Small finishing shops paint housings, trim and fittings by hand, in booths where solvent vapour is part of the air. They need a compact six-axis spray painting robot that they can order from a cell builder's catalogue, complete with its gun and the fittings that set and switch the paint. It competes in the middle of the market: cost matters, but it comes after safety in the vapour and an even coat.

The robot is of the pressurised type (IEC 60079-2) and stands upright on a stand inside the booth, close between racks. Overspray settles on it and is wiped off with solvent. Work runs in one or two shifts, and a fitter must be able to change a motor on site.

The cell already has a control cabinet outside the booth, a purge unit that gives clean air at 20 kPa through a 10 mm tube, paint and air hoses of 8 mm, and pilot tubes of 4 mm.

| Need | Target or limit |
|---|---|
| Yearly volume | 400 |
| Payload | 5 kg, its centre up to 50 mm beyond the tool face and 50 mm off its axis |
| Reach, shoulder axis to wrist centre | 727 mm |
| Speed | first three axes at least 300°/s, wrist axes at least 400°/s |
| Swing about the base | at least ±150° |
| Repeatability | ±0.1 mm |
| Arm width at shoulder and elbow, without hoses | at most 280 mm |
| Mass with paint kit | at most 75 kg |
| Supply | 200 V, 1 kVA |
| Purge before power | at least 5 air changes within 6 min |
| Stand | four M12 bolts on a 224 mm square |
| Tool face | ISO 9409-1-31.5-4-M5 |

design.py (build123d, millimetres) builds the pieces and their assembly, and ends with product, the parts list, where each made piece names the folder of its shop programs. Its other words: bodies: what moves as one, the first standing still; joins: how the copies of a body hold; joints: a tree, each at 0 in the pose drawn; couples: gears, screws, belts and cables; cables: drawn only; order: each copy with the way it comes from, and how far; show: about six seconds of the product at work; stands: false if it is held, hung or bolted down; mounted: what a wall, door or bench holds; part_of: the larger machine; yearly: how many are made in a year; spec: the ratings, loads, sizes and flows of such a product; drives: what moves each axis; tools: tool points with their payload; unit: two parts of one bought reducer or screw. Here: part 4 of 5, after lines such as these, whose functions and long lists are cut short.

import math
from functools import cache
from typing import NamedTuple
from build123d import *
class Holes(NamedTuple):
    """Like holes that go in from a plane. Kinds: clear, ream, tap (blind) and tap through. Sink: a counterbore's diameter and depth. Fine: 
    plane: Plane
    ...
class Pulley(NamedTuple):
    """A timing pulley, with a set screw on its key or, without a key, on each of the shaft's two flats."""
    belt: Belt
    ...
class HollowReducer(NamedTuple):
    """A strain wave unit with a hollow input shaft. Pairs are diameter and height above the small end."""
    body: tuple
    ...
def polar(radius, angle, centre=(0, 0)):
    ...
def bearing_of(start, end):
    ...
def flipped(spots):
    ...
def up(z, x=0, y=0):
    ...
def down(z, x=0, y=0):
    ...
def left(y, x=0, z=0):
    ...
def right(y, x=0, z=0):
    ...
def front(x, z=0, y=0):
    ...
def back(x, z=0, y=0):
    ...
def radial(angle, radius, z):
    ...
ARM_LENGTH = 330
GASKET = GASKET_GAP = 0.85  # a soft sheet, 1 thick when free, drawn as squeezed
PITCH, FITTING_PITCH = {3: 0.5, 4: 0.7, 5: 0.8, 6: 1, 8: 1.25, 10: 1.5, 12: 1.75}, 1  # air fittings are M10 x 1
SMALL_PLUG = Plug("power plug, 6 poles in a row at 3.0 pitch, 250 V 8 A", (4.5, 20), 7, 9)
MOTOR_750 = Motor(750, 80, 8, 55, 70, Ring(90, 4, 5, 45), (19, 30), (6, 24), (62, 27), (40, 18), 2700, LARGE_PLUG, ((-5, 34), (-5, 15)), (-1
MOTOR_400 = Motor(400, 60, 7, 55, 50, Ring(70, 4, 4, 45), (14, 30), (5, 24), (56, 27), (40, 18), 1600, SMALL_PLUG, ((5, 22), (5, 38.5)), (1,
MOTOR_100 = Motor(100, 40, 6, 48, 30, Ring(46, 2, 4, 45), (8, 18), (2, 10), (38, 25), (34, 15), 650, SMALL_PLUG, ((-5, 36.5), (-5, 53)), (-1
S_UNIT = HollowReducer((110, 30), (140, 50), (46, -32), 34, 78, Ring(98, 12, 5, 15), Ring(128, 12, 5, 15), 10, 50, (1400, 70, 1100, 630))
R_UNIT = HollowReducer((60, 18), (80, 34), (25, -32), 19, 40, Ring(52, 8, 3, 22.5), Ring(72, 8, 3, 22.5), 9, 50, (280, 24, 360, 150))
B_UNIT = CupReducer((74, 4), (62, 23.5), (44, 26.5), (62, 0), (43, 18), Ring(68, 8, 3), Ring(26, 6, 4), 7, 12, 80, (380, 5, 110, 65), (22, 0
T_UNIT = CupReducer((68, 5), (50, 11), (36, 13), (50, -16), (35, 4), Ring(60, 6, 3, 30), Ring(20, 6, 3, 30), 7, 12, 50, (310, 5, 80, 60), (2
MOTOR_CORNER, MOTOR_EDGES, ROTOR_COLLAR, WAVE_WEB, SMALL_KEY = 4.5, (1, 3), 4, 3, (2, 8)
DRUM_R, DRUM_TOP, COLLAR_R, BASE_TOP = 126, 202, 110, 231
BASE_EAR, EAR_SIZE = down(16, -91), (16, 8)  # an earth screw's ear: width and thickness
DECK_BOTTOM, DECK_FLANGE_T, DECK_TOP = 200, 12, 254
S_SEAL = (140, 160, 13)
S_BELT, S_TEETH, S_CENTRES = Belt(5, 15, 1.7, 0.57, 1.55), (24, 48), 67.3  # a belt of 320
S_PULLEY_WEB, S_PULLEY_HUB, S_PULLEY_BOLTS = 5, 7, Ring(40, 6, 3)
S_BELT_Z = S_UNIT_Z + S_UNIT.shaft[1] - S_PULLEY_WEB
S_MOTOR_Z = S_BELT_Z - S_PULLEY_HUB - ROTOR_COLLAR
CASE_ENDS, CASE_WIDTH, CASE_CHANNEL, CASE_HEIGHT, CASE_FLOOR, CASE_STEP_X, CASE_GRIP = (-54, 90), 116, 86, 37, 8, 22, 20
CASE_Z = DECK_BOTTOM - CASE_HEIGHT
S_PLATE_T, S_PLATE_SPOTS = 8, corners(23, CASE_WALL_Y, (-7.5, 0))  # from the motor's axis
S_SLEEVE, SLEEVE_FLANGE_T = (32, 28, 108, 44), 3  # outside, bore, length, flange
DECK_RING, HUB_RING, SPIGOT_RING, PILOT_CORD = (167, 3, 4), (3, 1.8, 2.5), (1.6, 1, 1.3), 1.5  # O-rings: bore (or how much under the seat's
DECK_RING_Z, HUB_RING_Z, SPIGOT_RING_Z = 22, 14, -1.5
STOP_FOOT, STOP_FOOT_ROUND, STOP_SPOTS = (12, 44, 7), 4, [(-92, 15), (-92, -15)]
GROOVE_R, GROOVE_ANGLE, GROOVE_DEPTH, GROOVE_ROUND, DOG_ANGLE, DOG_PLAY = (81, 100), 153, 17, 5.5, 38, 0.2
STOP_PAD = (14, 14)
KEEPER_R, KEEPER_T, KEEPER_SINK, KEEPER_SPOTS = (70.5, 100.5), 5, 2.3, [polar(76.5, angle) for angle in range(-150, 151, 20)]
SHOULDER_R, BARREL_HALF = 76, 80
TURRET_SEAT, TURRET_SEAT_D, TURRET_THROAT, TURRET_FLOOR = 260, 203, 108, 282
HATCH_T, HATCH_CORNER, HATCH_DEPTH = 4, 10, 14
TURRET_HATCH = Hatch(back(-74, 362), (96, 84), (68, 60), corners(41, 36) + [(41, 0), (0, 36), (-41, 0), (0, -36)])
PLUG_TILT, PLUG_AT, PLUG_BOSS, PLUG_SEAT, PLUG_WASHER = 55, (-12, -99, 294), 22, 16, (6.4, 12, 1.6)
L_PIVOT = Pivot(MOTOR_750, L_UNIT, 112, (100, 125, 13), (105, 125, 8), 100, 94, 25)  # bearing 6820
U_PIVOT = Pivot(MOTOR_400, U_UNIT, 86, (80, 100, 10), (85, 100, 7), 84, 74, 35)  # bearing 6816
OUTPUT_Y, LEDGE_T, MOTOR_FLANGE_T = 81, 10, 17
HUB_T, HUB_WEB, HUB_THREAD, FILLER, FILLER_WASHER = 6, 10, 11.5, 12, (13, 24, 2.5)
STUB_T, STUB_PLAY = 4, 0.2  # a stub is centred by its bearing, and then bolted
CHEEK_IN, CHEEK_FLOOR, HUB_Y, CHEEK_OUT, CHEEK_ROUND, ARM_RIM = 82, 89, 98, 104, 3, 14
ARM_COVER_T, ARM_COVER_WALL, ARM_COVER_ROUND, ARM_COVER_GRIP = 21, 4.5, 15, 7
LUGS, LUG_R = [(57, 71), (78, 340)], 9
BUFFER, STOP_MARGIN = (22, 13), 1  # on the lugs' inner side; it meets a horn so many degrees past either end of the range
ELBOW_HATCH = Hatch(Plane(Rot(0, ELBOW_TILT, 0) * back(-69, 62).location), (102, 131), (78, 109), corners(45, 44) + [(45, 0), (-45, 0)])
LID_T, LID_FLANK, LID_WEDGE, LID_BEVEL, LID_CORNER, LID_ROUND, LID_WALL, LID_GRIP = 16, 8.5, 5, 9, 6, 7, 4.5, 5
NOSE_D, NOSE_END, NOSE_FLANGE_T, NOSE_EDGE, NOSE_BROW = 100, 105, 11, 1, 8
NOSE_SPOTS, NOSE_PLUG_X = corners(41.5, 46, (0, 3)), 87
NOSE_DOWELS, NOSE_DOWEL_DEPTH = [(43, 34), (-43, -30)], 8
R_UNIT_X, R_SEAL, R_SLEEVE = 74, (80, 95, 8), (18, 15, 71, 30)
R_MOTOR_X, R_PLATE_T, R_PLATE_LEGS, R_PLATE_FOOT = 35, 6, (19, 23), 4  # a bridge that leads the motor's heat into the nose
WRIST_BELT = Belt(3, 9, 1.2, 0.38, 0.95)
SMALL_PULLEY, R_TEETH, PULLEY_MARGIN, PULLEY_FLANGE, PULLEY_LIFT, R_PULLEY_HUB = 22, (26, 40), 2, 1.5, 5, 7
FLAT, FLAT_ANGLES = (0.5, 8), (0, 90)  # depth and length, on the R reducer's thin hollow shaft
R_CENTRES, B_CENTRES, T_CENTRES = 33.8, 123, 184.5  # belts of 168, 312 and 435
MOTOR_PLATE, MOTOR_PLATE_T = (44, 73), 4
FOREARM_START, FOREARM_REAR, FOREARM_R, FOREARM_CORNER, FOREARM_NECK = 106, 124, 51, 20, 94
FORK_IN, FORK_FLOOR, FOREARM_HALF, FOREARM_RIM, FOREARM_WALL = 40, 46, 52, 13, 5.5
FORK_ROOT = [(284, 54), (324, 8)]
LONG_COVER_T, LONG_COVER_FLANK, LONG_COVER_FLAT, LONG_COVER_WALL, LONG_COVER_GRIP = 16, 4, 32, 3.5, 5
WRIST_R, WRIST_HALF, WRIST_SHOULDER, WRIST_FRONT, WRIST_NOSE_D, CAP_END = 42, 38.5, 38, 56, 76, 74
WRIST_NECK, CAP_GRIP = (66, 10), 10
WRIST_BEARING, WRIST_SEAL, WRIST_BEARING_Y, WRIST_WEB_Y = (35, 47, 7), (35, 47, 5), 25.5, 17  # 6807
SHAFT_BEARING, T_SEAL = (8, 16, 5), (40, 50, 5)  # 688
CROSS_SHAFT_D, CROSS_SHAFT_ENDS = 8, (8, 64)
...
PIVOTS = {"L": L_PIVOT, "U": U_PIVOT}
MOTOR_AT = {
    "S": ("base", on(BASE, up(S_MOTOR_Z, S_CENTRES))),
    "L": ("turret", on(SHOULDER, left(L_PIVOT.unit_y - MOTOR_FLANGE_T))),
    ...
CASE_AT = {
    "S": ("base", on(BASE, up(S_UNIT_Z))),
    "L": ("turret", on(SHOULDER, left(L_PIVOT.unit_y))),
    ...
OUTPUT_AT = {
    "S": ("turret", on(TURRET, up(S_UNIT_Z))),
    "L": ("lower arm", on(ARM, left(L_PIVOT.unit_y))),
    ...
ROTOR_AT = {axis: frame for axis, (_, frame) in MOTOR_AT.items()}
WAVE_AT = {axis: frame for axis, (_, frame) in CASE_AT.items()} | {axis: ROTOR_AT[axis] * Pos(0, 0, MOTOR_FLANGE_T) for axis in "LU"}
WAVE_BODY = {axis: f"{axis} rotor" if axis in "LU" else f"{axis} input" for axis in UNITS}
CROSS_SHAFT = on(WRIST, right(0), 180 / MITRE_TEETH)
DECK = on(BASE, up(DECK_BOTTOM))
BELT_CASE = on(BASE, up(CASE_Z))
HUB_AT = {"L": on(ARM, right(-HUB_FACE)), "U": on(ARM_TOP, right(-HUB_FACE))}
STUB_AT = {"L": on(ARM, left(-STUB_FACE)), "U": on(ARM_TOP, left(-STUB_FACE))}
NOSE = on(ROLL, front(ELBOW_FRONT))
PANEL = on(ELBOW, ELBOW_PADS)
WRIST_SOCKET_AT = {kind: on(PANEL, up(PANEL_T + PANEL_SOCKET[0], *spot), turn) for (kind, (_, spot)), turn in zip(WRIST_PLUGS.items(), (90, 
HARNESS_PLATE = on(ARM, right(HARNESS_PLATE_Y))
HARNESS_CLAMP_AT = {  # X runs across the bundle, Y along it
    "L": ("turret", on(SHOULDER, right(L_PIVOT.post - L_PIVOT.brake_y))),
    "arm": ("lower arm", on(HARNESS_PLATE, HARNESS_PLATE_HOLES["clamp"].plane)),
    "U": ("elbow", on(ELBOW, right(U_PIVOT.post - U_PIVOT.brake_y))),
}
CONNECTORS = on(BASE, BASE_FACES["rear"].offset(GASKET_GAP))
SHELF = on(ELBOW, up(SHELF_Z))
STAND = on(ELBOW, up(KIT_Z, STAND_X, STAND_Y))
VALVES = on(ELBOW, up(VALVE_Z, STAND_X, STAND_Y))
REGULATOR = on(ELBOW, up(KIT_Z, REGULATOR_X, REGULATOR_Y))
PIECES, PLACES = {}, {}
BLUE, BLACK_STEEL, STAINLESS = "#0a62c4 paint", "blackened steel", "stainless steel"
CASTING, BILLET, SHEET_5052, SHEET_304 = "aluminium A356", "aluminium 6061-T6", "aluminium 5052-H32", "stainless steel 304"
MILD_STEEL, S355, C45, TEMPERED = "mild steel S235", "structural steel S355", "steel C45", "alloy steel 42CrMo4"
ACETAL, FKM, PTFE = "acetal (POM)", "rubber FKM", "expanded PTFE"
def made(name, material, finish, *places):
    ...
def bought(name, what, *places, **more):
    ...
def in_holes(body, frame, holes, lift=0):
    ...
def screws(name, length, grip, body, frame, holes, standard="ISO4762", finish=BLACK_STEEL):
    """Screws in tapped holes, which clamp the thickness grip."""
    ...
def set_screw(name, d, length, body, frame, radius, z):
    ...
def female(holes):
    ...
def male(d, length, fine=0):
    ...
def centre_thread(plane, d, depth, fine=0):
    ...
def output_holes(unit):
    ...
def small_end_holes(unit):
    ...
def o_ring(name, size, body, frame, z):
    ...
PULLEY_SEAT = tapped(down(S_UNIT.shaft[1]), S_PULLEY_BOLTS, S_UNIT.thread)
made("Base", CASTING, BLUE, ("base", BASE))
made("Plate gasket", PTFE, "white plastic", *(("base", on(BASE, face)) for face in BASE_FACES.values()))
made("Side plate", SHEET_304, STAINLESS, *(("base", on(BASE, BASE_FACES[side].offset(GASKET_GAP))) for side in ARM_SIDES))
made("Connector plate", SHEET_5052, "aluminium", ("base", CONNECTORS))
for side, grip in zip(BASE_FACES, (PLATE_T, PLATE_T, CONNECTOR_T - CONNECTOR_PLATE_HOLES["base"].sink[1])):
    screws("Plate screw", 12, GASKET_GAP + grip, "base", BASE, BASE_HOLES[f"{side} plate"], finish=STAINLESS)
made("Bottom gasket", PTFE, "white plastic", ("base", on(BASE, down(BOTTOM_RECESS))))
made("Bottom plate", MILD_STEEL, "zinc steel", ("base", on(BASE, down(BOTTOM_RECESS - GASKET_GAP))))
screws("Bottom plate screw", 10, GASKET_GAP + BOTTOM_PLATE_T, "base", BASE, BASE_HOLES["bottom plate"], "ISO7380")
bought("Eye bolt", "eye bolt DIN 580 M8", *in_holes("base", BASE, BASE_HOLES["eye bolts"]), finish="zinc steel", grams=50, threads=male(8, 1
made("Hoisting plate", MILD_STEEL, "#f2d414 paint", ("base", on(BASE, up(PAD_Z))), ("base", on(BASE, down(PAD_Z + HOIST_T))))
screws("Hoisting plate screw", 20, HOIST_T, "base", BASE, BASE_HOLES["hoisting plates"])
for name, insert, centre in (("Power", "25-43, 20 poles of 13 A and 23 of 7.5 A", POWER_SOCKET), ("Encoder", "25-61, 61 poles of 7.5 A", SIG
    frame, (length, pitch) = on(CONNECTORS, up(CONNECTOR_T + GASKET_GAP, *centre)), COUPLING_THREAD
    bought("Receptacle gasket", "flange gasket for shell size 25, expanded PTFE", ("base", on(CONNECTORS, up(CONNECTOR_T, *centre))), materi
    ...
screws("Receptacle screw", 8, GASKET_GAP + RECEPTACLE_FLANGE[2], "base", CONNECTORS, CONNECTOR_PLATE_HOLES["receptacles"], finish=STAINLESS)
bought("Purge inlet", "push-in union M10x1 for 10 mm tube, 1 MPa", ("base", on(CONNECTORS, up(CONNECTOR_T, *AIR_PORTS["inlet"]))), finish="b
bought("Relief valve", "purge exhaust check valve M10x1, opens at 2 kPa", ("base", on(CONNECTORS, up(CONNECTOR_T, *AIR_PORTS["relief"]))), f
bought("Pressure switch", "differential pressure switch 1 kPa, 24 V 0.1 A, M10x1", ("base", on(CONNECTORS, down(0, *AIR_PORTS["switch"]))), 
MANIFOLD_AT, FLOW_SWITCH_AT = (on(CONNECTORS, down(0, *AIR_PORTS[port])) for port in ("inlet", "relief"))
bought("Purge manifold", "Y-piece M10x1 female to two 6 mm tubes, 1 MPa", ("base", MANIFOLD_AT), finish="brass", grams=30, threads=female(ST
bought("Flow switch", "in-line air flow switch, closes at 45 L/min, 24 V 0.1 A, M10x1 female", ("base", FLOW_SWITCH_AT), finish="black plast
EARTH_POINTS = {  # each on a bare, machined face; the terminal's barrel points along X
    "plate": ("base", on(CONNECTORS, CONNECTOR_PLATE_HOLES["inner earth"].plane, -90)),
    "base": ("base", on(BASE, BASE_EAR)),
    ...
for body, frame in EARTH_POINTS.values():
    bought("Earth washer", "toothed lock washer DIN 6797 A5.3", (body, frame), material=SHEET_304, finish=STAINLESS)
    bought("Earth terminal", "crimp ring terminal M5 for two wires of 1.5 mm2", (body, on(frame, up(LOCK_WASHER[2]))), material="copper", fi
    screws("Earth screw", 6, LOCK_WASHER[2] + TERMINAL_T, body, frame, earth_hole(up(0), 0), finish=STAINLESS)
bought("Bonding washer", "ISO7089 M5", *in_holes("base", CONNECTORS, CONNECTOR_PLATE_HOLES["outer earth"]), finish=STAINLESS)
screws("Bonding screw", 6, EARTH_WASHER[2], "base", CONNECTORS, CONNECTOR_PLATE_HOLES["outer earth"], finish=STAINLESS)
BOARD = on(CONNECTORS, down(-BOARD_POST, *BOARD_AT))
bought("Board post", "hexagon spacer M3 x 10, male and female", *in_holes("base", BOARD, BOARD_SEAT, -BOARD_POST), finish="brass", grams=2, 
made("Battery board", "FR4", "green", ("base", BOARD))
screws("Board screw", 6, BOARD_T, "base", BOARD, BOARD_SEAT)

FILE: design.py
# Motors and reducers
for axis, motor in MOTORS.items():
    what = f"AC servo motor {axis}, 200 V {motor.watts} W, 6000 rpm, with thermal protector, 24 V holding brake and absolute encoder"
    end_thread = centre_thread(up(motor.shaft[1]), 5, 12)
    bought(f"{axis} motor stator", what, MOTOR_AT[axis], finish="black paint", grams=round(0.55 * motor.grams))
    bought(f"{axis} motor rotor", what, (f"{axis} rotor", ROTOR_AT[axis]), finish="steel", grams=round(0.24 * motor.grams), threads=female(end_thread) if motor.seal else [])
    bought(f"{axis} motor brake", what, MOTOR_AT[axis], finish="dark grey paint", grams=round(0.18 * motor.grams), threads=female(post_holes(motor)) if motor.seal else [])
    bought(f"{axis} motor encoder", what, MOTOR_AT[axis], finish="red plastic", grams=round(0.03 * motor.grams))
    if motor.seal:
        bought(f"{axis} motor oil seal", what, (MOTOR_AT[axis][0], on(MOTOR_AT[axis][1], down(3))), material=FKM, finish="brown rubber")
    for name, (plug, mouth) in zip(("lead", "encoder"), sockets(motor).values()):
        bought(f"{axis} {name} plug", f"keyed, latching {plug.name}", (MOTOR_AT[axis][0], on(MOTOR_AT[axis][1], mouth)), finish="grey plastic", grams=5)
    if axis in "LU":
        screws(f"{axis} wave generator screw", 12, WAVE_WEB, f"{axis} rotor", ROTOR_AT[axis], end_thread)
    screws(f"{axis} motor screw", 16 if motor.seal else 12 if axis == "R" else 10, motor.flange, *MOTOR_AT[axis], Holes(down(0), flipped(motor.bolts.spots), motor.bolts.screw, 0))
for axis, unit in UNITS.items():
    hollow = isinstance(unit, HollowReducer)
    supplied = f"open on the input side, for {'oil' if axis == 'L' else 'grease'}" if axis in PIVOTS else f"{'hollow shaft, ' * hollow}sealed, grease filled"
    what = f"strain wave reducer {axis}, {unit.ratio}:1, {unit.flange[0]} mm, {supplied}, with crossed roller bearing"
    threads = female(small_end_holes(unit)) if hollow else female(input_holes(unit)) if axis in PIVOTS else []
    bought(f"{axis} circular spline", what, CASE_AT[axis], finish="steel", grams=unit.grams[0], threads=threads)
    bought(f"{axis} output bearing", what, CASE_AT[axis], finish="chrome", grams=unit.grams[1])
    bought(f"{axis} flexspline", what, OUTPUT_AT[axis], finish=BLACK_STEEL, grams=unit.grams[2], threads=[] if hollow else female(output_holes(unit)))
    bought(f"{axis} wave generator", what, (WAVE_BODY[axis], WAVE_AT[axis]), finish="steel", grams=unit.grams[3], threads=female(PULLEY_SEAT) if axis == "S" else [])


def bearing(name, what, inner_body, outer_body, *frames, grams=None):
    for ring, body in (("inner", inner_body), ("outer", outer_body)):
        bought(f"{name} {ring} ring", what, *((body, frame) for frame in frames), **({"finish": "steel", "grams": grams / 2} if grams else {}))


def seal(name, size, *places):
    bought(name, "radial shaft seal {} x {} x {}, PTFE lip in an FKM rim".format(*size), *places, material=FKM, finish="brown rubber")


# S axis
made("Deck", BILLET, "aluminium", ("base", DECK))
o_ring("Deck O-ring", DECK_RING, "base", DECK, DECK_RING_Z)
screws("Deck screw", 16, DECK_FLANGE_T - DECK_HOLES["base"].sink[1], "base", BASE, BASE_HOLES["deck"])
seal("S seal", S_SEAL, ("base", on(BASE, up(DECK_TOP - S_SEAL[2]))))
made("Stop block", TEMPERED, BLACK_STEEL, ("base", on(BASE, up(BASE_TOP))))
screws("Stop screw", 20, STOP_FOOT[2], "base", BASE, BASE_HOLES["stop block"])
made("Stop dog", TEMPERED, BLACK_STEEL, ("turret", on(TURRET, up(TURRET_SEAT))))
bought("Stop pad", "polyurethane buffer bar {} x {} x 187, 60 Shore D".format(*STOP_PAD),
       ("turret", on(TURRET, up(TURRET_SEAT), -GROOVE_ANGLE)), ("turret", on(TURRET, down(TURRET_SEAT + STOP_PAD[1]), -GROOVE_ANGLE)), material="TPU", finish="orange plastic")
made("Stop keeper", S355, "zinc steel", ("turret", on(TURRET, down(TURRET_SEAT))))
screws("Keeper screw", 12, KEEPER_T - KEEPER_SINK, "turret", TURRET, TURRET_HOLES["keeper"], "ISO7380")
screws("S reducer screw", 16, DECK_FLOOR - DECK_HOLES["reducer"].sink[1], *CASE_AT["S"], small_end_holes(S_UNIT))
screws("S output screw", 30, S_UNIT.flange[1] - S_UNIT.body[1], "turret", TURRET, TURRET_HOLES["S reducer"])
bought("S driven pulley", f"flanged timing pulley 5M, {S_TEETH[1]} teeth, stepped bore {S_UNIT.shaft[0]}, six side holes", ("S input", on(BASE, up(S_BELT_Z))), material=BILLET, finish="aluminium")
screws("S pulley screw", 12, S_PULLEY_WEB, "S input", WAVE_AT["S"], PULLEY_SEAT)
made("Belt case", BILLET, "aluminium", ("base", BELT_CASE))
bought("Belt case dowel", "ISO2338 5x12", *in_holes("base", DECK, DECK_HOLES["dowels"], -6.5))
screws("Belt case screw", 30, CASE_GRIP, "base", DECK, DECK_HOLES["belt case"])
made("Turret motor plate", SHEET_5052, "aluminium", MOTOR_AT["S"])
screws("S plate screw", 20, S_PLATE_T, "base", BELT_CASE, CASE_HOLES["motor plate"])
made("Turret sleeve", ACETAL, "white plastic", ("base", on(BELT_CASE, up(-SLEEVE_FLANGE_T))))
screws("Sleeve screw", 10, SLEEVE_FLANGE_T, "base", BELT_CASE, CASE_HOLES["sleeve"])
made("Turret", CASTING, BLUE, ("turret", TURRET))
for name, length, body, frame, holes, finish in (("Test port plug", 10, "turret", TURRET, TURRET_HOLES["plug"], BLUE), ("Drain plug", 8, "elbow", NOSE, NOSE_HOLES["drain plug"], STAINLESS),
                                                 ("Base plug", 8, "base", BASE, BASE_HOLES["plug"], BLUE), ("Wrist grease plug", 10, "wrist", WRIST, WRIST_HOLES["grease plug"], BLUE)):
    bought("Plug washer", "NYLON M6", *in_holes(body, frame, holes))
    screws(name, length, PLUG_WASHER[2], body, frame, holes, finish=finish)

# L and U axes
made("Lower arm", CASTING, BLUE, ("lower arm", ARM))
made("Elbow housing", CASTING, BLUE, ("elbow", ELBOW))
PIVOT_PIECES = {  # motor flange, hub, stub, the hub's O-ring, bearing, seal
    "L": ("Shoulder motor flange", "Shoulder hub", "Shoulder stub", "Shoulder O-ring", "Shoulder bearing", "Shoulder seal"),
    "U": ("Elbow motor flange", "Drive hub", "Hollow stub", "Hub O-ring", "Stub bearing", "Stub seal"),
}
for axis, joint, body, frame, centre, holes in (("L", "shoulder", "turret", TURRET, SHOULDER, TURRET_HOLES), ("U", "elbow", "elbow", ELBOW, ELBOW, ELBOW_HOLES)):
    pivot, (flange, hub, stub, ring, support, lip) = PIVOTS[axis], PIVOT_PIECES[axis]
    made(flange, BILLET, "aluminium", MOTOR_AT[axis])
    screws(f"{axis} flange screw", 25, MOTOR_FLANGE_T, *CASE_AT[axis], input_holes(pivot.unit))
    screws(f"{axis} reducer screw", 25 if axis == "L" else 20, pivot.unit.flange[1], body, frame, holes[f"{axis} reducer"])
    half_step = ring_step(0)[1] / 2
    o_ring(f"{axis} spigot O-ring", groove_ring(pivot.unit.spigot[0], SPIGOT_RING), *CASE_AT[axis], SPIGOT_RING_Z)
    o_ring(f"{axis} motor O-ring", (pivot.motor.pilot, PILOT_CORD), *MOTOR_AT[axis], half_step)
    o_ring(f"{axis} output O-ring", (pivot.unit.pilot, PILOT_CORD), *OUTPUT_AT[axis], pivot.unit.output[1] - half_step)
    for name, its_ring, seat, place in ((hub, ring, pivot.plug, HUB_AT[axis]), (stub, f"{axis} stub O-ring", pivot.seal[0], STUB_AT[axis])):
        made(name, C45, BLACK_STEEL, ("lower arm", place))
        o_ring(its_ring, groove_ring(seat, HUB_RING), "lower arm", place, HUB_RING_Z)
    screws(f"{axis} output screw", 25 if axis == "L" else 20, HUB_WEB, *OUTPUT_AT[axis], output_holes(pivot.unit))
    screws(f"{axis} hub screw", 16, HUB_T, "lower arm", ARM, ARM_HOLES[f"{joint} hub"])
    bought(f"{axis} hub dowel", "ISO2338 5x12", *in_holes("lower arm", ARM, ARM_HOLES[f"{joint} dowels"], -6.5))
    # Oil or grease is metered in, and drawn off, by a tube through the hub's middle, which is also the way to the wave generator's screw.
    bought(f"{axis} filler washer", f"NYLON M{FILLER}", *in_holes("lower arm", HUB_AT[axis], hub_holes(pivot)["filler"]))
    screws(f"{axis} filler plug", 16, FILLER_WASHER[2], "lower arm", HUB_AT[axis], hub_holes(pivot)["filler"])
    screws(f"{axis} stub screw", 12, STUB_T, "lower arm", ARM, ARM_HOLES[f"{joint} stub"], "ISO7380")
    made(f"{joint.title()} liner", ACETAL, "white plastic", ("lower arm", STUB_AT[axis]))
    bought(f"{axis} clamp post", f"steel hexagon spacer M4 x {pivot.post}, male and female", *in_holes(*MOTOR_AT[axis], post_holes(pivot.motor)), finish="zinc steel", grams=round(0.3 * pivot.post),
           threads=male(4, POST_STUD) + female(centre_thread(up(pivot.post), 4, 8)))
    bearing(support, "ball bearing 68{}-2RS, {} x {} x {}".format(pivot.bearing[0] // 5, *pivot.bearing), "lower arm", body, on(centre, right(pivot.bearing_y)), grams=310 if axis == "L" else 150)
    seal(lip, pivot.seal, (body, on(centre, right(BARREL_HALF - pivot.seal[2]))))
    screws("Hatch screw", 12, GASKET_GAP + (HATCH_T if axis == "L" else LID_GRIP), body, frame, holes["hatch"], "ISO7380", BLUE)
for name, material, body, frame in (("Turret hatch", SHEET_5052, "turret", on(TURRET, TURRET_HATCH.plane)), ("Hatch", CASTING, "elbow", on(ELBOW, ELBOW_HATCH.plane))):
    made(f"{name} gasket", PTFE, "white plastic", (body, frame))
    made(name, material, BLUE, (body, frame * Pos(0, 0, GASKET_GAP)))
made("Harness plate", MILD_STEEL, "zinc steel", ("lower arm", HARNESS_PLATE))
screws("Harness plate screw", 10, HARNESS_PLATE_T, "lower arm", ARM, ARM_HOLES["harness plate"], "ISO7380")
for place in HARNESS_CLAMP_AT.values():
    bought("Harness clamp", "split flat cable clamp with rubber liners, for a bundle of 31 x 11", place, finish="black plastic", grams=10)
    screws("Harness clamp screw", 20, HARNESS_CLAMP_EAR[1], *place, Holes(up(0), HARNESS_CLAMP_SPOTS, 4, 0))
made("Socket panel", MILD_STEEL, "zinc steel", ("elbow", PANEL))
screws("Panel screw", 10, PANEL_T, "elbow", ELBOW, ELBOW_HOLES["panel"], "ISO7380")
for kind, (plug, _) in WRIST_PLUGS.items():
    bought(f"Wrist {kind} socket", f"snap-in panel socket with cable clamp, for a {plug.name}", ("elbow", WRIST_SOCKET_AT[kind]), finish="black plastic", grams=6)
    bought(f"Wrist {kind} plug", f"keyed, latching {plug.name}", ("elbow", WRIST_SOCKET_AT[kind]), finish="grey plastic", grams=6)
BUFFER_SEAT = Holes(left(CHEEK_IN), flipped(LUGS), 10, BUFFER[1])
bought("Arm buffer", "polyurethane stop roller {} x {}, 95 Shore A, on a steel core tapped M10".format(*BUFFER), *in_holes("lower arm", ARM, BUFFER_SEAT, -BUFFER[1]),
       finish="black plastic", grams=12, threads=female(centre_thread(up(BUFFER[1]), 10, BUFFER[1])))
screws("Buffer screw", 35, CHEEK_OUT - CHEEK_IN, "lower arm", ARM, BUFFER_SEAT, "ISO7380", BLUE)
screws("Lock screw", 20, -1, "lower arm", ARM, ARM_HOLES["locks"], "ISO4026")  # at work it stands back in the cheek; turned in, it holds the joint while the motor is out
made("Arm gasket", PTFE, "white plastic", ("lower arm", on(ARM, right(-CHEEK_OUT - GASKET))), ("lower arm", on(ARM, right(CHEEK_OUT))))
for name, side in ARM_SIDES.items():
    made(f"{name.title()} arm cover", CASTING, BLUE, ("lower arm", on(ARM, side(CHEEK_OUT + GASKET_GAP))))
    screws("Arm cover screw", 16, GASKET_GAP + ARM_COVER_GRIP, "lower arm", ARM, ARM_HOLES[f"{name} cover"], finish=BLUE)

# R axis
made("Elbow nose", BILLET, BLUE, ("elbow", NOSE))
bought("Nose dowel", "ISO2338 5x12", *in_holes("elbow", ELBOW, ELBOW_HOLES["nose dowels"], 0.5 - NOSE_DOWEL_DEPTH))
screws("Nose screw", 20, NOSE_FLANGE_T, "elbow", ELBOW, ELBOW_HOLES["nose"], finish=BLUE)
seal("R seal", R_SEAL, ("elbow", on(NOSE, up(NOSE_LENGTH - R_SEAL[2] - 1))))
screws("R reducer screw", 16, NOSE_FLOOR, *CASE_AT["R"], small_end_holes(R_UNIT))
screws("R output screw", 25, R_UNIT.flange[1] - R_UNIT.body[1], "forearm", FOREARM, FOREARM_HOLES["R reducer"])
made("Roll motor plate", BILLET, "aluminium", MOTOR_AT["R"])
screws("R plate screw", 10, R_PLATE_FOOT, "elbow", NOSE, NOSE_HOLES["motor plate"])
made("Roll sleeve", ACETAL, "white plastic", ("forearm", on(FOREARM, back(R_OUTPUT_X + SLEEVE_FLANGE_T))))
for name, size, place in (("Base cable clip", BASE_CLIP, ("base", on(BELT_CASE, CASE_HOLES["clip"].plane))),
                          ("Turret cable clip", TURRET_CLIP, ("turret", on(on(TURRET, TURRET_HOLES["clip"].plane), down(-EAR_SIZE[1])))),
                          ("Forearm cable clip", FOREARM_CLIP, ("forearm", on(FOREARM, right(-FORK_IN, *FOREARM_CLIP_AT))))):
    bought(name, "hinged, cushioned swivel cable clip for {} mm, on a {} mm stand-off M{}".format(*size), place, finish="zinc steel", grams=round(size[1] * size[2] / 12), threads=male(size[2], POST_STUD))
made("Forearm", CASTING, BLUE, ("forearm", FOREARM))
made("Forearm gasket", PTFE, "white plastic", *(("forearm", on(FOREARM, side(FOREARM_HALF))) for side in (left, right)))
made("Forearm cover", CASTING, BLUE, *(("forearm", on(FOREARM, side(FOREARM_HALF + GASKET_GAP))) for side in (left, right)))
for side in ARM_SIDES:
    screws("Forearm cover screw", 12, GASKET_GAP + LONG_COVER_GRIP, "forearm", FOREARM, FOREARM_HOLES[f"{side} cover"], finish=BLUE)

# Belt stages. A belt is hooked over the flanged, driven pulley and slid onto the motor's plain one; then the motor is drawn back in its slots.
BELTS = {  # profile, teeth, centres, length, height over the motor's face, bearing from the motor
    "S": (S_BELT, S_TEETH, S_CENTRES, 320, S_BELT_Z - S_MOTOR_Z, 180),
    "R": (WRIST_BELT, R_TEETH, R_CENTRES, 168, R_PLATE_T + 1, 180),
    "B": (WRIST_BELT, (SMALL_PULLEY, SMALL_PULLEY), B_CENTRES, 312, PULLEY_LIFT, -90),
    "T": (WRIST_BELT, (SMALL_PULLEY, SMALL_PULLEY), T_CENTRES, 435, PULLEY_LIFT, 90),
}

PULLEYS = {
    "S drive pulley": (Pulley(S_BELT, S_TEETH[0], MOTOR_750.shaft[0], False, S_PULLEY_HUB, MOTOR_750.key[0], 4), "S rotor", on(ROTOR_AT["S"], down(BELTS["S"][4] + pulley_width(S_BELT)))),
    **{f"{axis} drive pulley": (Pulley(WRIST_BELT, BELTS[axis][1][0], MOTOR_100.shaft[0], False), f"{axis} rotor", on(ROTOR_AT[axis], up(BELTS[axis][4]))) for axis in "RBT"},
    "R driven pulley": (Pulley(WRIST_BELT, R_TEETH[1], R_UNIT.shaft[0], True, R_PULLEY_HUB, 0, 4), "R input", on(ROLL, front(R_MOTOR_X + BELTS["R"][4]))),
    "B driven pulley": (Pulley(WRIST_BELT, SMALL_PULLEY, B_UNIT.shaft[0], True), "B input", on(FORK, left(FORK_FLOOR + PULLEY_LIFT))),
    "T driven pulley": (Pulley(WRIST_BELT, SMALL_PULLEY, CROSS_SHAFT_D, True), "cross shaft", CROSS_SHAFT * Pos(0, 0, FORK_FLOOR + PULLEY_LIFT)),
}
for name, (wheel, body, frame) in PULLEYS.items():
    rim, z = pulley_radius(wheel.belt, wheel.teeth), pulley_screw_z(wheel.belt, wheel.hub)
    seat, fixing = (key_top(wheel.bore, wheel.key), "keyway") if wheel.key else (wheel.bore / 2 - FLAT[0], f"two M{wheel.screw} threads in its hub")
    bought(name, f"{'flanged ' * wheel.flanged}timing pulley {wheel.belt.pitch}M, {wheel.teeth} teeth, bore {wheel.bore} with {fixing}", (body, frame), material=BILLET, finish="aluminium",
           threads=[thread for angle in wheel.screw_angles for thread in female(centre_thread(radial(angle, rim, z), wheel.screw, rim - seat))])
    for angle in wheel.screw_angles:
        set_screw(f"{name} set screw", wheel.screw, wheel.screw + (1 if wheel.key else 2), body, frame * Rot(0, 0, angle), seat, z)
for axis, (profile, _, _, length, lift, turn) in BELTS.items():
    bought(f"{axis} belt", f"antistatic timing belt {length}-{profile.pitch}M-{profile.width}", (MOTOR_AT[axis][0], on(MOTOR_AT[axis][1], up(lift), turn)), material="rubber CR", finish="black rubber")
made("Wrist motor plate", MILD_STEEL, "zinc steel", MOTOR_AT["B"], MOTOR_AT["T"])
for axis in "BT":
    screws(f"{axis} plate screw", 10, MOTOR_PLATE_T, "forearm", FOREARM, FOREARM_HOLES[f"{axis} motor plate"])

# B and T axes
made("Wrist body", BILLET, BLUE, ("wrist", WRIST))
screws("B reducer screw", 10, B_UNIT.flange[1], "forearm", FOREARM, FOREARM_HOLES["left wrist"])
screws("B output screw", 12, B_OUTPUT_Y - WRIST_WEB_Y, *OUTPUT_AT["B"], output_holes(B_UNIT))
made("Wrist stub", C45, BLACK_STEEL, ("forearm", on(FORK, left(-B_UNIT_Y))))
screws("Wrist stub screw", 10, B_UNIT.flange[1], "forearm", FOREARM, FOREARM_HOLES["right wrist"])
bearing("Wrist bearing", "ball bearing 6807-2RS, 35 x 47 x 7, with conductive grease", "forearm", "wrist", on(WRIST, right(WRIST_BEARING_Y)), grams=30)
seal("B seal", WRIST_SEAL, ("wrist", on(WRIST, right(WRIST_HALF - WRIST_SEAL[2]))))
made("Cross shaft", C45, BLACK_STEEL, ("cross shaft", CROSS_SHAFT))
bought("Cross shaft key", "parallel key DIN 6885 A {0} x {0} x {1}".format(*SMALL_KEY), *(("cross shaft", CROSS_SHAFT * Pos(0, 0, z)) for z in CROSS_SHAFT_KEYS), material=C45, finish="steel")
bearing("Shaft bearing", "BEARING 688", "cross shaft", "forearm", *(on(FORK, right(y)) for y in (WRIST_BEARING_Y, B_UNIT_Y - SHAFT_BEARING[2])))
for name, body, frame in (("Driving mitre gear", "cross shaft", CROSS_SHAFT), ("Driven mitre gear", "T input", on(WRIST, front(0)))):
    bought(name, f"hardened {name.lower()}, module 1, {MITRE_TEETH} teeth, bore {CROSS_SHAFT_D} with keyway", (body, frame), finish="steel", grams=16,
           threads=female(centre_thread(front(MITRE_HUB / 2, MITRE_SCREW), 3, (MITRE_HUB - CROSS_SHAFT_D) / 2)))
    set_screw("Mitre gear set screw", 3, 3, body, frame, key_top(CROSS_SHAFT_D, SMALL_KEY[0]), MITRE_SCREW)
for name, (start, end) in SHAFT_SPACERS.items():
    bought(name, f"spacer ring {CROSS_SHAFT_D} x {CROSS_SHAFT_D + 2} x {end - start:g}", ("cross shaft", CROSS_SHAFT * Pos(0, 0, start)), material=C45, finish="steel")
made("Wrist cap", BILLET, BLUE, CASE_AT["T"])
screws("Wrist cap screw", 16, CAP_GRIP, "wrist", WRIST, WRIST_HOLES["T reducer"], finish=BLUE)
seal("T seal", T_SEAL, ("wrist", on(WRIST, front(CAP_END - T_SEAL[2]))))
TOOL_FLANGE = on(TOOL, front(-TOOL_FLANGE_T))
made("Tool flange", TEMPERED, "brass", ("flange", TOOL_FLANGE))  # the finish is zinc with a trivalent passivation, dyed yellow
bought("T output dowel", "ISO2338 5x12", *(("flange", on(TOOL_FLANGE, slot.mouth.offset(-5.8))) for slot in TOOL_FLANGE_SLOTS))  # shut in between the reducer's H7 hole and the flange's blind slot
screws("T output screw", 12, TOOL_FLANGE_T - TOOL_FLANGE_HOLES["reducer"].sink[1], *OUTPUT_AT["T"], output_holes(T_UNIT))

# Paint kit
GUN_HOLES = Holes(down(GUN_SEAT), GUN_SPOTS, 5, 9)
made("Gun adapter", BILLET, "aluminium", ("flange", on(TOOL, front(0))))
bought("Tool dowel", "ISO2338 5x12", *in_holes("flange", TOOL_FLANGE, TOOL_FLANGE_HOLES["pin"], -6.5))
screws("Adapter screw", 12, ADAPTER_T - ADAPTER_HOLES["flange"].sink[1], "flange", TOOL_FLANGE, TOOL_FLANGE_HOLES["tool"], finish=STAINLESS)
made("Gun bar", BILLET, "aluminium", ("flange", TOOL))
screws("Gun bar screw", 16, ADAPTER_T - ADAPTER_HOLES["bar"].sink[1], "flange", TOOL, GUN_BAR_HOLES["adapter"], finish=STAINLESS)
bought("Spray gun", "automatic air spray gun with manifold, 1.2 mm nozzle, 0.7 MPa", ("flange", TOOL), finish="chrome", grams=620, threads=female(GUN_HOLES) + female(earth_hole(GUN_EARTH, 7)))
screws("Gun screw", 16, GUN_BAR[2], "flange", TOOL, GUN_HOLES, finish=STAINLESS)
made("Shelf", SHEET_5052, "aluminium", ("elbow", SHELF))
screws("Shelf screw", 12, SHELF_T, "elbow", ELBOW, ELBOW_HOLES["shelf"], finish=STAINLESS)
bought("Paint regulator", "spring-loaded paint pressure regulator, set by key, 0.7 MPa, on its foot", ("elbow", REGULATOR), finish=STAINLESS, grams=480, threads=female(centre_thread(front(10, REGULATOR_HEIGHT), 10, 10, FITTING_PITCH)))
screws("Regulator screw", 10, 5, "elbow", SHELF, SHELF_HOLES["regulator"], finish=STAINLESS)
bought("Pressure gauge", "pressure gauge 63 mm, 0 to 1 MPa, back entry", ("elbow", on(REGULATOR, front(10, REGULATOR_HEIGHT))), finish="black plastic", grams=110, threads=male(10, FITTING_STUD, FITTING_PITCH))
made("Valve stand", SHEET_5052, "aluminium", ("elbow", STAND))
screws("Valve stand screw", 12, SHELF_T, "elbow", SHELF, SHELF_HOLES["valve stand"], finish=STAINLESS)
bought("Valve block", "manifold for two valves, with one paint way and one air way", ("elbow", VALVES), finish=STAINLESS, grams=360, threads=female(Holes(up(VALVE_BLOCK[2] / 2), VALVE_SPOTS, 10, 10, fine=FITTING_PITCH)))
screws("Valve block screw", 40, VALVE_BLOCK[1], "elbow", STAND, STAND_HOLES["valve block"], finish=STAINLESS)
for name, what, spot, turn in zip(("Paint valve", "Trigger valve"), ("2/2 paint valve", "3/2 air valve"), VALVE_SPOTS, (0, 180)):
    bought(name, f"air-piloted {what}, normally shut, 0.7 MPa", ("elbow", on(VALVES, up(VALVE_BLOCK[2] / 2, *spot), turn)), finish="#6cc4bc plastic", grams=90, threads=male(10, FITTING_STUD, FITTING_PITCH))
bought("Hose clamp", "tube clamp for two 8 mm and two 4 mm hoses", ("elbow", on(SHELF, up(SHELF_T, *CLAMP_AT))), finish="white plastic", grams=12)
screws("Hose clamp screw", 25, CLAMP_SIZE[2], "elbow", SHELF, SHELF_HOLES["hose clamp"], finish=STAINLESS)
HOSE_TIE = on(TOOL, GUN_PORTS[1].offset(HOSE_TIE_AT))
bought("Hose tie", f"hook-and-loop cable tie, {HOSE_TIE_WIDTH} wide", ("flange", HOSE_TIE), finish="#2a9be0 plastic", grams=1)


def copies(name, piece=None):
    """The placed copies of a piece; a screw is built from its name in the standard."""
    if piece is None:
        standard, size = PIECES[name]["bought"].split(" M")
        piece = make_screw(standard, *map(int, size.split("x")))
    return [place * piece for _, place in PLACES[name]]


def each(*names):
    """The names of all copies of these pieces; a copy's own name stands for itself."""
    return [copy for name in names for copy in ([f"{name}-{k + 1}" for k in range(len(PLACES[name]))] if name in PLACES else [name])]


PLACE_OF = {copy: place for name in PLACES for copy, place in zip(each(name), PLACES[name])}


# The harness is gripped on every link that it passes, so that no plug is worked by a joint. Its leads are loose, finely stranded ETFE cores in a braid.
# They lie free and greased in both sleeves: S twists them from the base's clip to the turret's, and R from the elbow's sockets to the forearm's clip.
# At shoulder and elbow they stand still along the motor, clear of the stub's liner, up to a clamp on the motor's tail. Between each of these and the
# arm's own clamp, a free loop of 230 under the right cover takes up the joint's swing by bending alone

BEND_RADIUS = 3.3  # diameters
POWER, SIGNAL, EARTH, PALE_HOSE, BLUE_HOSE = "orange rubber", "black rubber", "green rubber", "#e4e8f4 plastic", "#5a9ce6 plastic"


def via(body, frame, *spots):
    return [(body, Vector(point(frame, *spot))) for spot in spots]


def cable(d, finish, stations):
    return {"d": d, "finish": finish, "through": [[body, [round(v, 2) for v in at], [round(v, 4) for v in heading.normalized()]] for body, at, heading in stations]}


def routed(d, finish, course):
    """A cable along straight runs, with an arc at each corner; a corner may bring its own radius."""
    stations = [(*course[0], course[1][1] - course[0][1])]
    for (_, before, *_), (body, corner, *radius), (_, after, *_) in zip(course, course[1:], course[2:]):
        arrive, leave = (corner - before).normalized(), (after - corner).normalized()
        tangent = max([BEND_RADIUS * d, *radius]) * math.tan(math.radians(arrive.get_angle(leave)) / 2)
        stations += [(body, corner - arrive * tangent, arrive), (body, corner + leave * tangent, leave)] if tangent > 1 else [(body, corner, arrive + leave)]
    return cable(d, finish, stations + [(*course[-1], course[-1][1] - course[-2][1])])


def draped(course, start, end):
    """The stations of a hose in a free curve."""
    headings = [(at - before).normalized() + (after - at).normalized() for (_, before), (_, at), (_, after) in zip(course, course[1:], course[2:])]
    return [(*station, Vector(heading)) for station, heading in zip(course, [start, *headings, end])]


def from_receptacle(socket, u, v, run=22):
    x, y, z = socket[0] + u, socket[1] + v, CONNECTOR_T + GASKET_GAP - RECEPTACLE_END - BACKSHELL[1]
    return via("base", CONNECTORS, (x, y, z), (x, y, z - run))


def to_plug(name, run):
    axis, kind = name.split()
    (body, frame), (plug, mouth) = MOTOR_AT[axis], sockets(MOTORS[axis])[kind]
    return via(body, on(frame, mouth), (0, 0, plug.body + run), (0, 0, plug.body))


def to_terminal(name, side, run=10):
    """Into the left (1) or right (-1) half of an earth terminal's barrel."""
    return via(*EARTH_POINTS[name], *((TERMINAL_REACH + x, side * EARTH_D / 2, LOCK_WASHER[2] + TERMINAL_BARREL[1] / 2) for x in (run, 0)))


def from_port(body, frame, port, *runs):
    return via(body, on(frame, port), *((0, 0, run) for run in (0, *runs)))


def through_base(x, y):
    z = CASE_Z - BASE_CLIP[1] - x
    clip = TURRET_HOLES["clip"].plane.offset(-EAR_SIZE[1] - TURRET_CLIP[1]).origin
    return (via("base", BASE, (BASE_CLIP_X - 34 - x / 2, y, z), (x, y, z), (x, y, CASE_Z), (x, y, TURRET_FLOOR))
            + via("turret", TURRET, *((clip.X + x, y, clip.Z + run) for run in (-CLIP_WIDTH, 1.5 * CLIP_WIDTH))))


def in_clamp(clamp, name, run=0, across=0):
    lane, layer, _ = BUNDLE[name]
    return via(*HARNESS_CLAMP_AT[clamp], (lane + across, run, BUNDLE_LIFT + BUNDLE_LAYERS[layer]))


def loop(name, toward_elbow=False):
    """The corners of a lead's lane in a free loop, whose bends all lanes share."""
    lane, layer, _ = BUNDLE[name]
    course = []
    for before, corner, after in zip(LOOP, LOOP[1:], LOOP[2:]):
        arrive, leave = bearing_of(before, corner), bearing_of(corner, after)
        x, z = polar(lane / math.cos(math.radians(leave - arrive) / 2), (arrive + leave) / 2 - 90, corner)
        spot = (x, ARM_LENGTH - z if toward_elbow else z, HARNESS_PLATE_T + BUNDLE_LIFT + BUNDLE_LAYERS[layer])
        course.append((*via("lower arm", HARNESS_PLATE, spot)[0], LOOP_R + (lane if leave > arrive else -lane)))
    return course[::-1] if toward_elbow else course


def over_shoulder(name):
    """Along the underside of the L motor's brake, through the clamp on its tail and round the lower loop."""
    x, layer, _ = BUNDLE[name]
    y, z = 1 - L_PIVOT.bearing_y - 2.5 * layer, -math.sqrt((MOTOR_750.brake[0] / 2 + BUNDLE_LAYERS[layer]) ** 2 - x ** 2)
    return via("turret", SHOULDER, (x, y + 22, z - 28), (x, y, z)) + in_clamp("L", name, z) + in_clamp("L", name) + loop(name) + in_clamp("arm", name)


def over_elbow(name, d, run=19):
    """Round the upper loop, through the clamp on the U motor's tail and along the top of its brake."""
    _, layer, angle = BUNDLE[name]
    x, z = polar((MOTOR_400.brake[0] + d) / 2 + 0.3, angle)
    bend = z + 1 if layer else CLIP_WIDTH / 2 + BEND_RADIUS * max(d, 5)
    return (in_clamp("arm", name) + loop(name, True) + in_clamp("U", name) + in_clamp("U", name, bend)
            + via("elbow", ELBOW, *((x, U_PIVOT.brake_y + y, z) for y in (-6, run))))


def hook(ends, frame, *offset):
    """A corner more before a plug, for a lead that turns back into it."""
    body, corner = ends[0]
    return [(body, corner + Vector(shift(frame, *offset))), *ends]


def to_wrist_plug(kind, across, run):
    return via("elbow", WRIST_SOCKET_AT[kind], *((0, across, WRIST_PLUGS[kind][0].body + z) for z in (run, 0)))

def from_wrist_socket(kind, across):
    return via("elbow", WRIST_SOCKET_AT[kind], *((0, across, -PANEL_SOCKET[1] - z) for z in (0, 9)))


def through_roll(y, z, x=R_MOTOR_X - 2):
    return via("elbow", FOREARM, (x, y, z)) + via("forearm", FOREARM, (R_OUTPUT_X, y, z), (FOREARM_REAR + 4, y, z))


def lead(name, d, in_turret, in_roll=None):
    """A lead's lengths: those of the wrist's motors have two, one on either side of the elbow's panel."""
    axis, kind = name.split()
    if kind == "tube":
        finish, course = BLUE_HOSE, from_port("base", MANIFOLD_AT, up(PURGE_MANIFOLD[1], *MANIFOLD_OUTLETS[axis == "purge"]), 20)
    else:
        finish, socket = (SIGNAL, SIGNAL_SOCKET) if kind == "encoder" else (POWER, POWER_SOCKET)
        course = from_receptacle(socket, -in_turret[1], -in_turret[0], 26 - in_turret[0] / 2)
    course += through_base(*in_turret)
    if axis == "L":
        return [routed(d, finish, course + hook(to_plug(name, 3.5 * d), TURRET, 0, 8, -5.4 * d))]

    course += over_shoulder(name)
    if axis == "cover":
        x, z = ARM_CLAMP_AT[0] + BUNDLE[name][0], ARM_CLAMP_AT[1] + 25
        return [routed(d, finish, course + in_clamp("arm", name, 25) + via("lower arm", ARM, (x, CHEEK_OUT + 10, z), (-14, CHEEK_FLOOR + d / 2, 80)))]
    if axis == "U":
        return [routed(d, finish, course + over_elbow(name, d, 4)[1:] + hook(to_plug(name, 3.5 * d), ELBOW, 0, -4.6 * d, 0))]
    course += over_elbow(name, d)[1:]
    if axis == "R":
        run, aside = (22, 44) if kind == "encoder" else (16, 29)
        return [routed(d, finish, course + hook(to_plug(name, run), ELBOW, 0, -aside, 0))]
    if axis == "purge":
        return [routed(d, finish, course + through_roll(*in_roll, 18) + via("forearm", FOREARM, *((x, -14, d / 2 + FOREARM_WALL - FOREARM_R) for x in (170, FORK_ROOT[0][0] - 4))))]

    y, z = (math.copysign(0.55 * d, v) for v in in_roll)
    across = y if kind == "power" else -y
    onward = from_wrist_socket(kind, across) + through_roll(*in_roll) + via("forearm", FOREARM, *((FOREARM_CLIP_AT[0] + run, y, FOREARM_CLIP_AT[1] + z) for run in (-20, 10)))
    return [routed(d, finish, course + hook(to_wrist_plug(kind, across, 19 + y), ELBOW, 0, -32 - 1.6 * y, 0)),
            routed(d, finish, onward + to_plug(name, FOREARM_CLIP_AT[1] + z + MOTOR_100.sockets[0][0] - SMALL_PLUG.body))]


def earth_wires():
    """One chain, from the power plug to a screw on the connector plate and on each link; it crosses the R axis by the wrist's power plug."""
    onward = lambda name, side, run=10: to_terminal(name, side, run)[::-1]
    under_bundle = via(*HARNESS_CLAMP_AT["arm"], *((x, -26, BUNDLE_LIFT / 2) for x in (-36, BUNDLE["elbow earth"][0])))
    courses = [
        from_receptacle(POWER_SOCKET, -8, 14, 14) + via(*EARTH_POINTS["plate"], (TERMINAL_REACH + 22, 1, 46)) + to_terminal("plate", 1, 22),
        onward("plate", -1) + via("base", BASE, (-125, 66, 158), (-100, 66, 70), (-68, 20, 40)) + to_terminal("base", -1),
        onward("base", 1, 16) + via("base", BASE, (-66, -12, 36), (-102, -12, 44), (-102, -2, 68)) + through_base(*LEADS["arm earth"][1])
        + via("turret", TURRET, (-45, 4, TURRET_HATCH.plane.origin.Z - 2)) + to_terminal("turret", -1),
        onward("turret", 1, 30) + over_shoulder("arm earth") + in_clamp("arm", "arm earth", 14) + in_clamp("arm", "arm earth", 14, -22) + to_terminal("lower arm", 1, 8),
        onward("lower arm", -1, 8) + under_bundle + in_clamp("arm", "elbow earth", -8) + over_elbow("elbow earth", EARTH_D, 22)
        + via("elbow", ELBOW, (12, -31, 45)) + to_terminal("elbow", -1, 9),
        onward("elbow", 1, 11) + hook(to_wrist_plug("power", -8, 10), ELBOW, 0, -15, 0),
        from_wrist_socket("power", -8) + through_roll(0, 0) + via("forearm", FOREARM, (FOREARM_EARTH[0], 18, -4)) + to_terminal("forearm", 0, 18),
    ]
    return [routed(EARTH_D, EARTH, course) for course in courses]


def supply_hose(name, finish, frame, port):
    """In a slack bow beside the arm, and through the clamp on the shelf. It runs on along the floor to the cell's pump or air panel"""
    lane, d = HOSE_LANES[name]
    course = via("base", BASE, (-205 + lane, 270, d / 2), (-200 + lane, 185, 80), (-195 + lane, 128, 165), (-190 + lane, 112, 235))
    course += via("turret", TURRET, (-235 + lane, 172, 420)) + via("lower arm", ARM, (-275 + lane * 0.7, 180 + lane * 0.7, 130), (-295, 135 + lane, 275))
    course += via("elbow", ELBOW, (-290, 62 + lane, 70))
    behind, ahead = via("elbow", ELBOW, *((CLAMP_AT[0] + side * CLAMP_SIZE[0] / 2, CLAMP_AT[1] + lane, KIT_Z + CLAMP_SIZE[2] / 2) for side in (-1, 1)))
    forward = way(ELBOW, 1, 0, 0)
    return cable(d, finish, draped([*course, behind], way(BASE, 0, -1, 0), forward) + draped([ahead, *from_port("elbow", frame, port)], forward, way(on(frame, port), 0, 0, -1)))


def arch(y, out):
    """A place in the bundle that arches over the forearm."""
    return via("elbow", ELBOW, (-49, 85 + y, 198 - out), (79, 75 + y, 244 - out), (240, 48 + y, 272 - out)) + via("forearm", ELBOW, (430, 32 + y, 226 - out))


def in_tie(lane):
    return via("flange", HOSE_TIE, (lane, 0, HOSE_TIE_WIDTH), (lane, 0, 0))


def gun_hose(k, finish):
    """Paint, atomising air or trigger air: round a loop behind the elbow, and in an arch over the forearm."""
    y, out = polar(0.65 * HOSE_D, 210 - 120 * k)
    course = from_port("elbow", VALVES, VALVE_OUTLETS[k])
    course += via("elbow", ELBOW, (-255, 38 + y, 282 + out), (-315 - out, 60 + y, 222), (-270, 80 + y, 160 - out), (-170, 85 + y, 164 - out)) + arch(y, out) + in_tie((k - 1) * GUN_PORT_PITCH)
    return cable(HOSE_D, finish, draped(course + from_port("flange", TOOL, GUN_PORTS[k]), way(ELBOW, -1, 0, 0), way(on(TOOL, GUN_PORTS[k]), 0, 0, -1)))


def gun_bond():
    """Tied to the hoses, it leads the gun's static charge to the shelf"""
    course = to_terminal("shelf", 0)[1:] + arch(*polar(0.75 * HOSE_D, 150)) + in_tie(GUN_PORT_PITCH + (HOSE_D + EARTH_D) / 2) + via("flange", TOOL, (90, 21, 59)) + to_terminal("gun", 0, 22)
    return cable(EARTH_D, PALE_HOSE, draped(course, way(EARTH_POINTS["shelf"][1], 1, 0, 0), way(EARTH_POINTS["gun"][1], -1, 0, 0)))


BATTERY_PLUG = on(BOARD, up(BOARD_T, *BOARD_PLUG))
SWITCH_TERMINALS = on(CONNECTORS, down(-PRESSURE_SWITCH[1], *AIR_PORTS["switch"]))
CABLES = [
    *(length for name, lanes in LEADS.items() if name != "arm earth" for length in lead(name, *lanes)),
    routed(LEADS["L power"][0], POWER, from_receptacle(POWER_SOCKET, 0, 15) + to_plug("S power", 110)),
    routed(LEADS["L encoder"][0], SIGNAL, from_receptacle(SIGNAL_SOCKET, 0, 15, 45) + to_plug("S encoder", 110)),
    routed(4, "red rubber", from_receptacle(SIGNAL_SOCKET, -12, -10, 14) + via("base", BATTERY_PLUG, (5, -1, 34), (5, -1, 0))),
    *(routed(1.6, "grey rubber", from_receptacle(SIGNAL_SOCKET, pin + 14, -8, 8) + via("base", SWITCH_TERMINALS, (pin, 0, 9), (pin, 0, 0))) for pin in (-1.2, 1.2)),
    *(routed(1.6, "grey rubber", from_receptacle(SIGNAL_SOCKET, -16, pin, 14) + via("base", FLOW_SWITCH_AT, *((x, pin - z, FLOW_SWITCH[1] + run) for x, z, run in ((60, 0, 7), (0, -7, 7), (0, -7, 0)))))
      for pin in (-1.2, 1.2)),
    *earth_wires(),
    gun_bond(),
    # Paint goes by regulator and paint valve to the gun. Air goes through the manifold to the gun, and by the trigger valve to the piston
    # that opens the gun's air valve and needle. Solenoids outside the booth work the two valves through the pilot tubes.
    supply_hose("paint", PALE_HOSE, REGULATOR, REGULATOR_PORTS["in"]),
    supply_hose("air", BLUE_HOSE, VALVES, VALVE_INLETS["air"]),
    *(supply_hose(f"{name.lower()} pilot", PALE_HOSE, PLACES[f"{name} valve"][0][1], PILOT_PORT) for name in ("Paint", "Trigger")),
    routed(6, PALE_HOSE, from_port("elbow", REGULATOR, REGULATOR_PORTS["out"], VALVE_Z - REGULATOR_Z - REGULATOR_OUTLET) + from_port("elbow", VALVES, VALVE_INLETS["paint"])),
    *(gun_hose(k, finish) for k, finish in enumerate((PALE_HOSE, BLUE_HOSE, PALE_HOSE))),
]

# Order of assembly

def put(*names, side=1, travel=40):
    """Steps that bring copies in along their own Z axis, from its + or - side."""
    ways = {}
    for copy in each(*names):
        ways.setdefault(tuple(way(PLACE_OF[copy][1], 0, 0, side)), []).append(copy)
    return [{"put": group, "from": list(direction), "travel": travel} for direction, group in ways.items()]


def first(*names):
    return [{"put": each(*names)}]


def stretched(name):
    return [{"put": each(name), "in_place": "wound"}]


def built(name, steps, direction, travel):
    """A group that is built on the bench and then brought in."""
    return [{"group": name, "steps": steps}, {"put": [f"@{name}"], "from": direction, "travel": travel}]


def motor_of(axis):
    return [f"{axis} motor {part}" for part in ("stator", "rotor", "brake", "encoder", "oil seal") if f"{axis} motor {part}" in PIECES]


def reducer_of(axis):
    return [f"{axis} {part}" for part in ("circular spline", "output bearing", "flexspline", "wave generator")]


def bearing_rings(name, k=1):
    return f"{name} inner ring-{k}", f"{name} outer ring-{k}"


def barrel_drive(axis):
    flange, *_, support, lip = PIVOT_PIECES[axis]
    steps = [*first(*reducer_of(axis)), *stretched(f"{axis} spigot O-ring"), *put(flange, side=-1), *put(f"{axis} flange screw"), *put(f"{axis} output O-ring")]
    return [*built(f"{axis} reducer", steps, way(CASE_AT[axis][1]), 90), *put(f"{axis} reducer screw", travel=75), *put(*bearing_rings(support)), *put(lip)]


def hub_and_stub(axis):
    """The motor goes in through the right cheek and the bearing, so it can be changed with the arm in place. It slides in a fitter's sleeve, for which
    the seal's lip leaves 2.8 a side; key and keyway are lined up beforehand. The stub's screws are tightened last, when its bearing has centred it."""
    _, hub, stub, ring, *_ = PIVOT_PIECES[axis]
    return [*put(f"{axis} hub dowel"), *built(f"{axis} hub", first(hub) + stretched(ring), way(ARM, 0, 1, 0), 40), *put(f"{axis} output screw", f"{axis} hub screw"),
            *built(f"{axis} motor", first(*motor_of(axis)) + put(f"{axis} motor O-ring") + put(f"{axis} clamp post"), way(ARM, 0, -1, 0), 160), *put(f"{axis} motor screw", travel=140),
            *put(f"{axis} wave generator screw", travel=80), *put(f"{axis} filler washer"), *put(f"{axis} filler plug"),
            *built(f"{axis} stub", first(stub) + stretched(f"{axis} stub O-ring"), way(ARM, 0, -1, 0), 55),
            *put("Shoulder liner" if axis == "L" else "Elbow liner", side=-1, travel=55), *put(f"{axis} stub screw")]


def plugged(axis, frame, *moves):
    """A motor's two plugs, and their way out through a window or hatch."""
    return {"put": each(f"{axis} lead plug", f"{axis} encoder plug"), "path": [shift(frame, *move) for move in moves]}


def earthed(*points):
    return [step for name in points for part in ("washer", "terminal", "screw") for step in put(f"Earth {part}-{list(EARTH_POINTS).index(name) + 1}", travel=25)]


def pulley(name, side=1):
    return put(name, side=side, travel=30) + put(f"{name} set screw", travel=10)


def belt_motor(axis, motor_plate):
    """A motor with its pulley and plate, built on the bench."""
    wheel = pulley(f"{axis} drive pulley", -1 if axis == "S" else 1)
    return [*first(*motor_of(axis)), *wheel, *put(motor_plate), *put(f"{axis} motor screw", travel=20)]


UP, DOWN = [0, 0, 1], [0, 0, -1]
WRIST_STEPS = [
    *built("wrist", first("Wrist body") + put(*bearing_rings("Wrist bearing")) + put("B seal") + put("Plug washer-4") + put("Wrist grease plug"), way(FOREARM, 1, 0, 0), 100),
    *built("B reducer", first(*reducer_of("B")) + pulley("B driven pulley"), way(FOREARM, 0, 1, 0), 40),
    *put("B reducer screw"), *put("B output screw", travel=90),
    *built("cross shaft", [*first("Wrist stub"), *put(*bearing_rings("Shaft bearing"), side=-1), *put("Cross shaft", travel=50), *put(*bearing_rings("Shaft bearing", 2)),
                           *put("Gear spacer", side=-1), *put("Pulley spacer"), {"put": each("Cross shaft key"), "from": way(CROSS_SHAFT, 1, 0, 0), "travel": 10},
                           *put("Driving mitre gear", side=-1), *put("Mitre gear set screw-1"), *pulley("T driven pulley")], way(FOREARM, 0, -1, 0), 50),
    *put("Wrist stub screw"),
    *built("T reducer", first(*reducer_of("T")) + put("Driven mitre gear", side=-1) + put("Mitre gear set screw-2"), way(WRIST, 1, 0, 0), 60),
    *built("wrist cap", first("Wrist cap") + put("T seal"), way(WRIST, 1, 0, 0), 30),
    *put("Wrist cap screw"), *put("T output dowel", side=-1), *put("Tool flange", travel=30), *put("T output screw"),
]
FOREARM_STEPS = [
    *first("Forearm"), {"put": each("Forearm cable clip"), "path": [shift(FOREARM, 0, -10, 0), shift(FOREARM, 0, 0, -FOREARM_CLIP_AT[1]), shift(FOREARM, 0, -100, 0)]}, *put("Roll sleeve"),
    *put(*reducer_of("R"), side=-1, travel=80), *put("R output screw"),
    *built("nose", first("Elbow nose") + put("R seal") + put("Plug washer-2") + put("Drain plug"), way(ROLL, -1, 0, 0), 80),
    *put("R reducer screw"), *pulley("R driven pulley", -1), *stretched("R belt"),
    *built("R motor", belt_motor("R", "Roll motor plate"), way(ROLL, -1, 0, 0), 40), *put("R plate screw", travel=12),
    *WRIST_STEPS,
    *(step for k, axis in enumerate("BT") for step in (*built(f"{axis} motor", belt_motor(axis, f"Wrist motor plate-{k + 1}"), way(MOTOR_AT[axis][1]), 100),
                                                       *stretched(f"{axis} belt"), *put(f"{axis} plate screw", travel=12))),
]
ORDER = [
    *first("Base"),
    *built("deck", first("Deck") + stretched("Deck O-ring") + put("S seal"), UP, 40), *put("Deck screw"), *put("Stop block"), *put("Stop screw"),
    *built("turret", [*first("Turret"), *put(*reducer_of("S"), side=-1), *put("S output screw"), *put("Plug washer-1"), *put("Test port plug"),
                      {"put": each("Stop pad"), "from": DOWN, "travel": 50}, *put("Stop dog", side=-1, travel=50),
                      {"put": each("Stop keeper"), "from": DOWN, "travel": 50}, *put("Keeper screw")], UP, 80),
    *put("S reducer screw", travel=230), *put("S driven pulley", side=-1, travel=200), *put("S pulley screw", travel=200), *stretched("S belt"), *put("Belt case dowel", travel=220),
    *built("belt case", first("Belt case") + put("Turret sleeve", side=-1, travel=115) + put("Sleeve screw"), DOWN, 280), *put("Belt case screw", travel=220),
    {"group": "S motor", "steps": belt_motor("S", "Turret motor plate")}, {"put": ["@S motor"], "path": [[0, 0, -35], shift(BASE, -40, 0, 0), [0, 0, -170]]},
    *put("S plate screw", travel=190), *put("Base cable clip", travel=180),
    *barrel_drive("L"), *put("Lower arm", travel=160), *hub_and_stub("L"),

    *built("elbow", first("Elbow housing") + barrel_drive("U") + put("Nose dowel"), way(ARM), 170), *hub_and_stub("U"),
    {"put": each("Arm buffer"), "from": way(ARM, 1, 0, 0), "travel": 30}, *put("Buffer screw", "Lock screw"), *put("Harness plate"), *put("Harness plate screw"),
    # On the bench the forearm is rolled to 45 degrees before the R belt goes on, which clears all four nose screws for a straight driver.
    *built("forearm", FOREARM_STEPS, way(NOSE), 130),
    *({"put": [screw], "path": [shift(ROLL, 22, 0, 0), shift(ROLL, 0, 2 * y, 2 * z + 80)]} for screw, (y, z) in zip(each("Nose screw"), NOSE_SPOTS)),
    # Each lead is fed from its motor or from the elbow toward the base, its loose crimp contacts first, and laid into the open clamps and clips;
    # the contacts are latched into the wrist's sockets and the harness plugs last. No contact is drawn again for a new belt: the S belt slips over
    # the two harness plugs, the earth lugs and the tubes' ends, and the R belt, with the nose off and the purge tube pulled out, over the socket panel.
    {"put": each("Turret cable clip"), "path": [shift(TURRET, 8, 0, 0), [0, 0, 24], shift(TURRET, -120, 0, 0)]},
    plugged("S", BASE, (-10, 0, 0), (0, 110, 0)), plugged("L", TURRET, (-10, 0, 0), (0, 15, -30), (-80, 0, 0)),
    plugged("U", ELBOW, (-80, 0, 0)), plugged("R", ELBOW, (-60, 0, 0)),
    plugged("B", FOREARM, (0, 0, 8), (0, -90, 0)), plugged("T", FOREARM, (0, 0, 8), (0, 90, 0)),
    *built("panel", first("Socket panel") + put("Wrist power socket", "Wrist encoder socket", side=-1, travel=15), way(PANEL), 60), *put("Panel screw", travel=50),
    *earthed("base", "turret", "lower arm", "elbow", "forearm"), *put("Wrist power plug", "Wrist encoder plug"), *put("Harness clamp"), *put("Harness clamp screw"),
    *put("Forearm gasket"), *put("Forearm cover"), *put("Forearm cover screw"),
    *put("Arm gasket-1", side=-1), *put("Arm gasket-2"), *put("Left arm cover", "Right arm cover"), *put("Arm cover screw"),
    *put("Turret hatch gasket", "Hatch gasket"), *put("Turret hatch", "Hatch"), *put("Hatch screw"),
    *put("Bottom gasket"), *put("Bottom plate"), *put("Bottom plate screw"), *put("Plate gasket"),
    *built("connectors", [*first("Connector plate"), *put("Purge inlet"), *put("Relief valve"), *put("Pressure switch", "Purge manifold", "Flow switch"),
                          *put("Board post"), *put("Battery board"), *put("Board screw"),
                          *put("Receptacle gasket"), *put("Power receptacle", "Encoder receptacle"), *put("Receptacle screw"),
                          *earthed("plate"), *put("Bonding washer"), *put("Bonding screw"), *put("Power harness plug", "Encoder harness plug")], way(CONNECTORS), 50),
    *put("Side plate"), *put("Plate screw"), *put("Eye bolt"), *put("Plug washer-3"), *put("Base plug"),
    *put("Hoisting plate-1"), *put("Hoisting plate-2", side=-1), *put("Hoisting plate screw"),
    *built("gun bracket", first("Gun bar") + put("Gun adapter", side=-1) + put("Gun bar screw") + put("Tool dowel", side=-1), way(TOOL, 1, 0, 0), 20),
    *put("Adapter screw"), *put("Spray gun"), *put("Gun screw"),
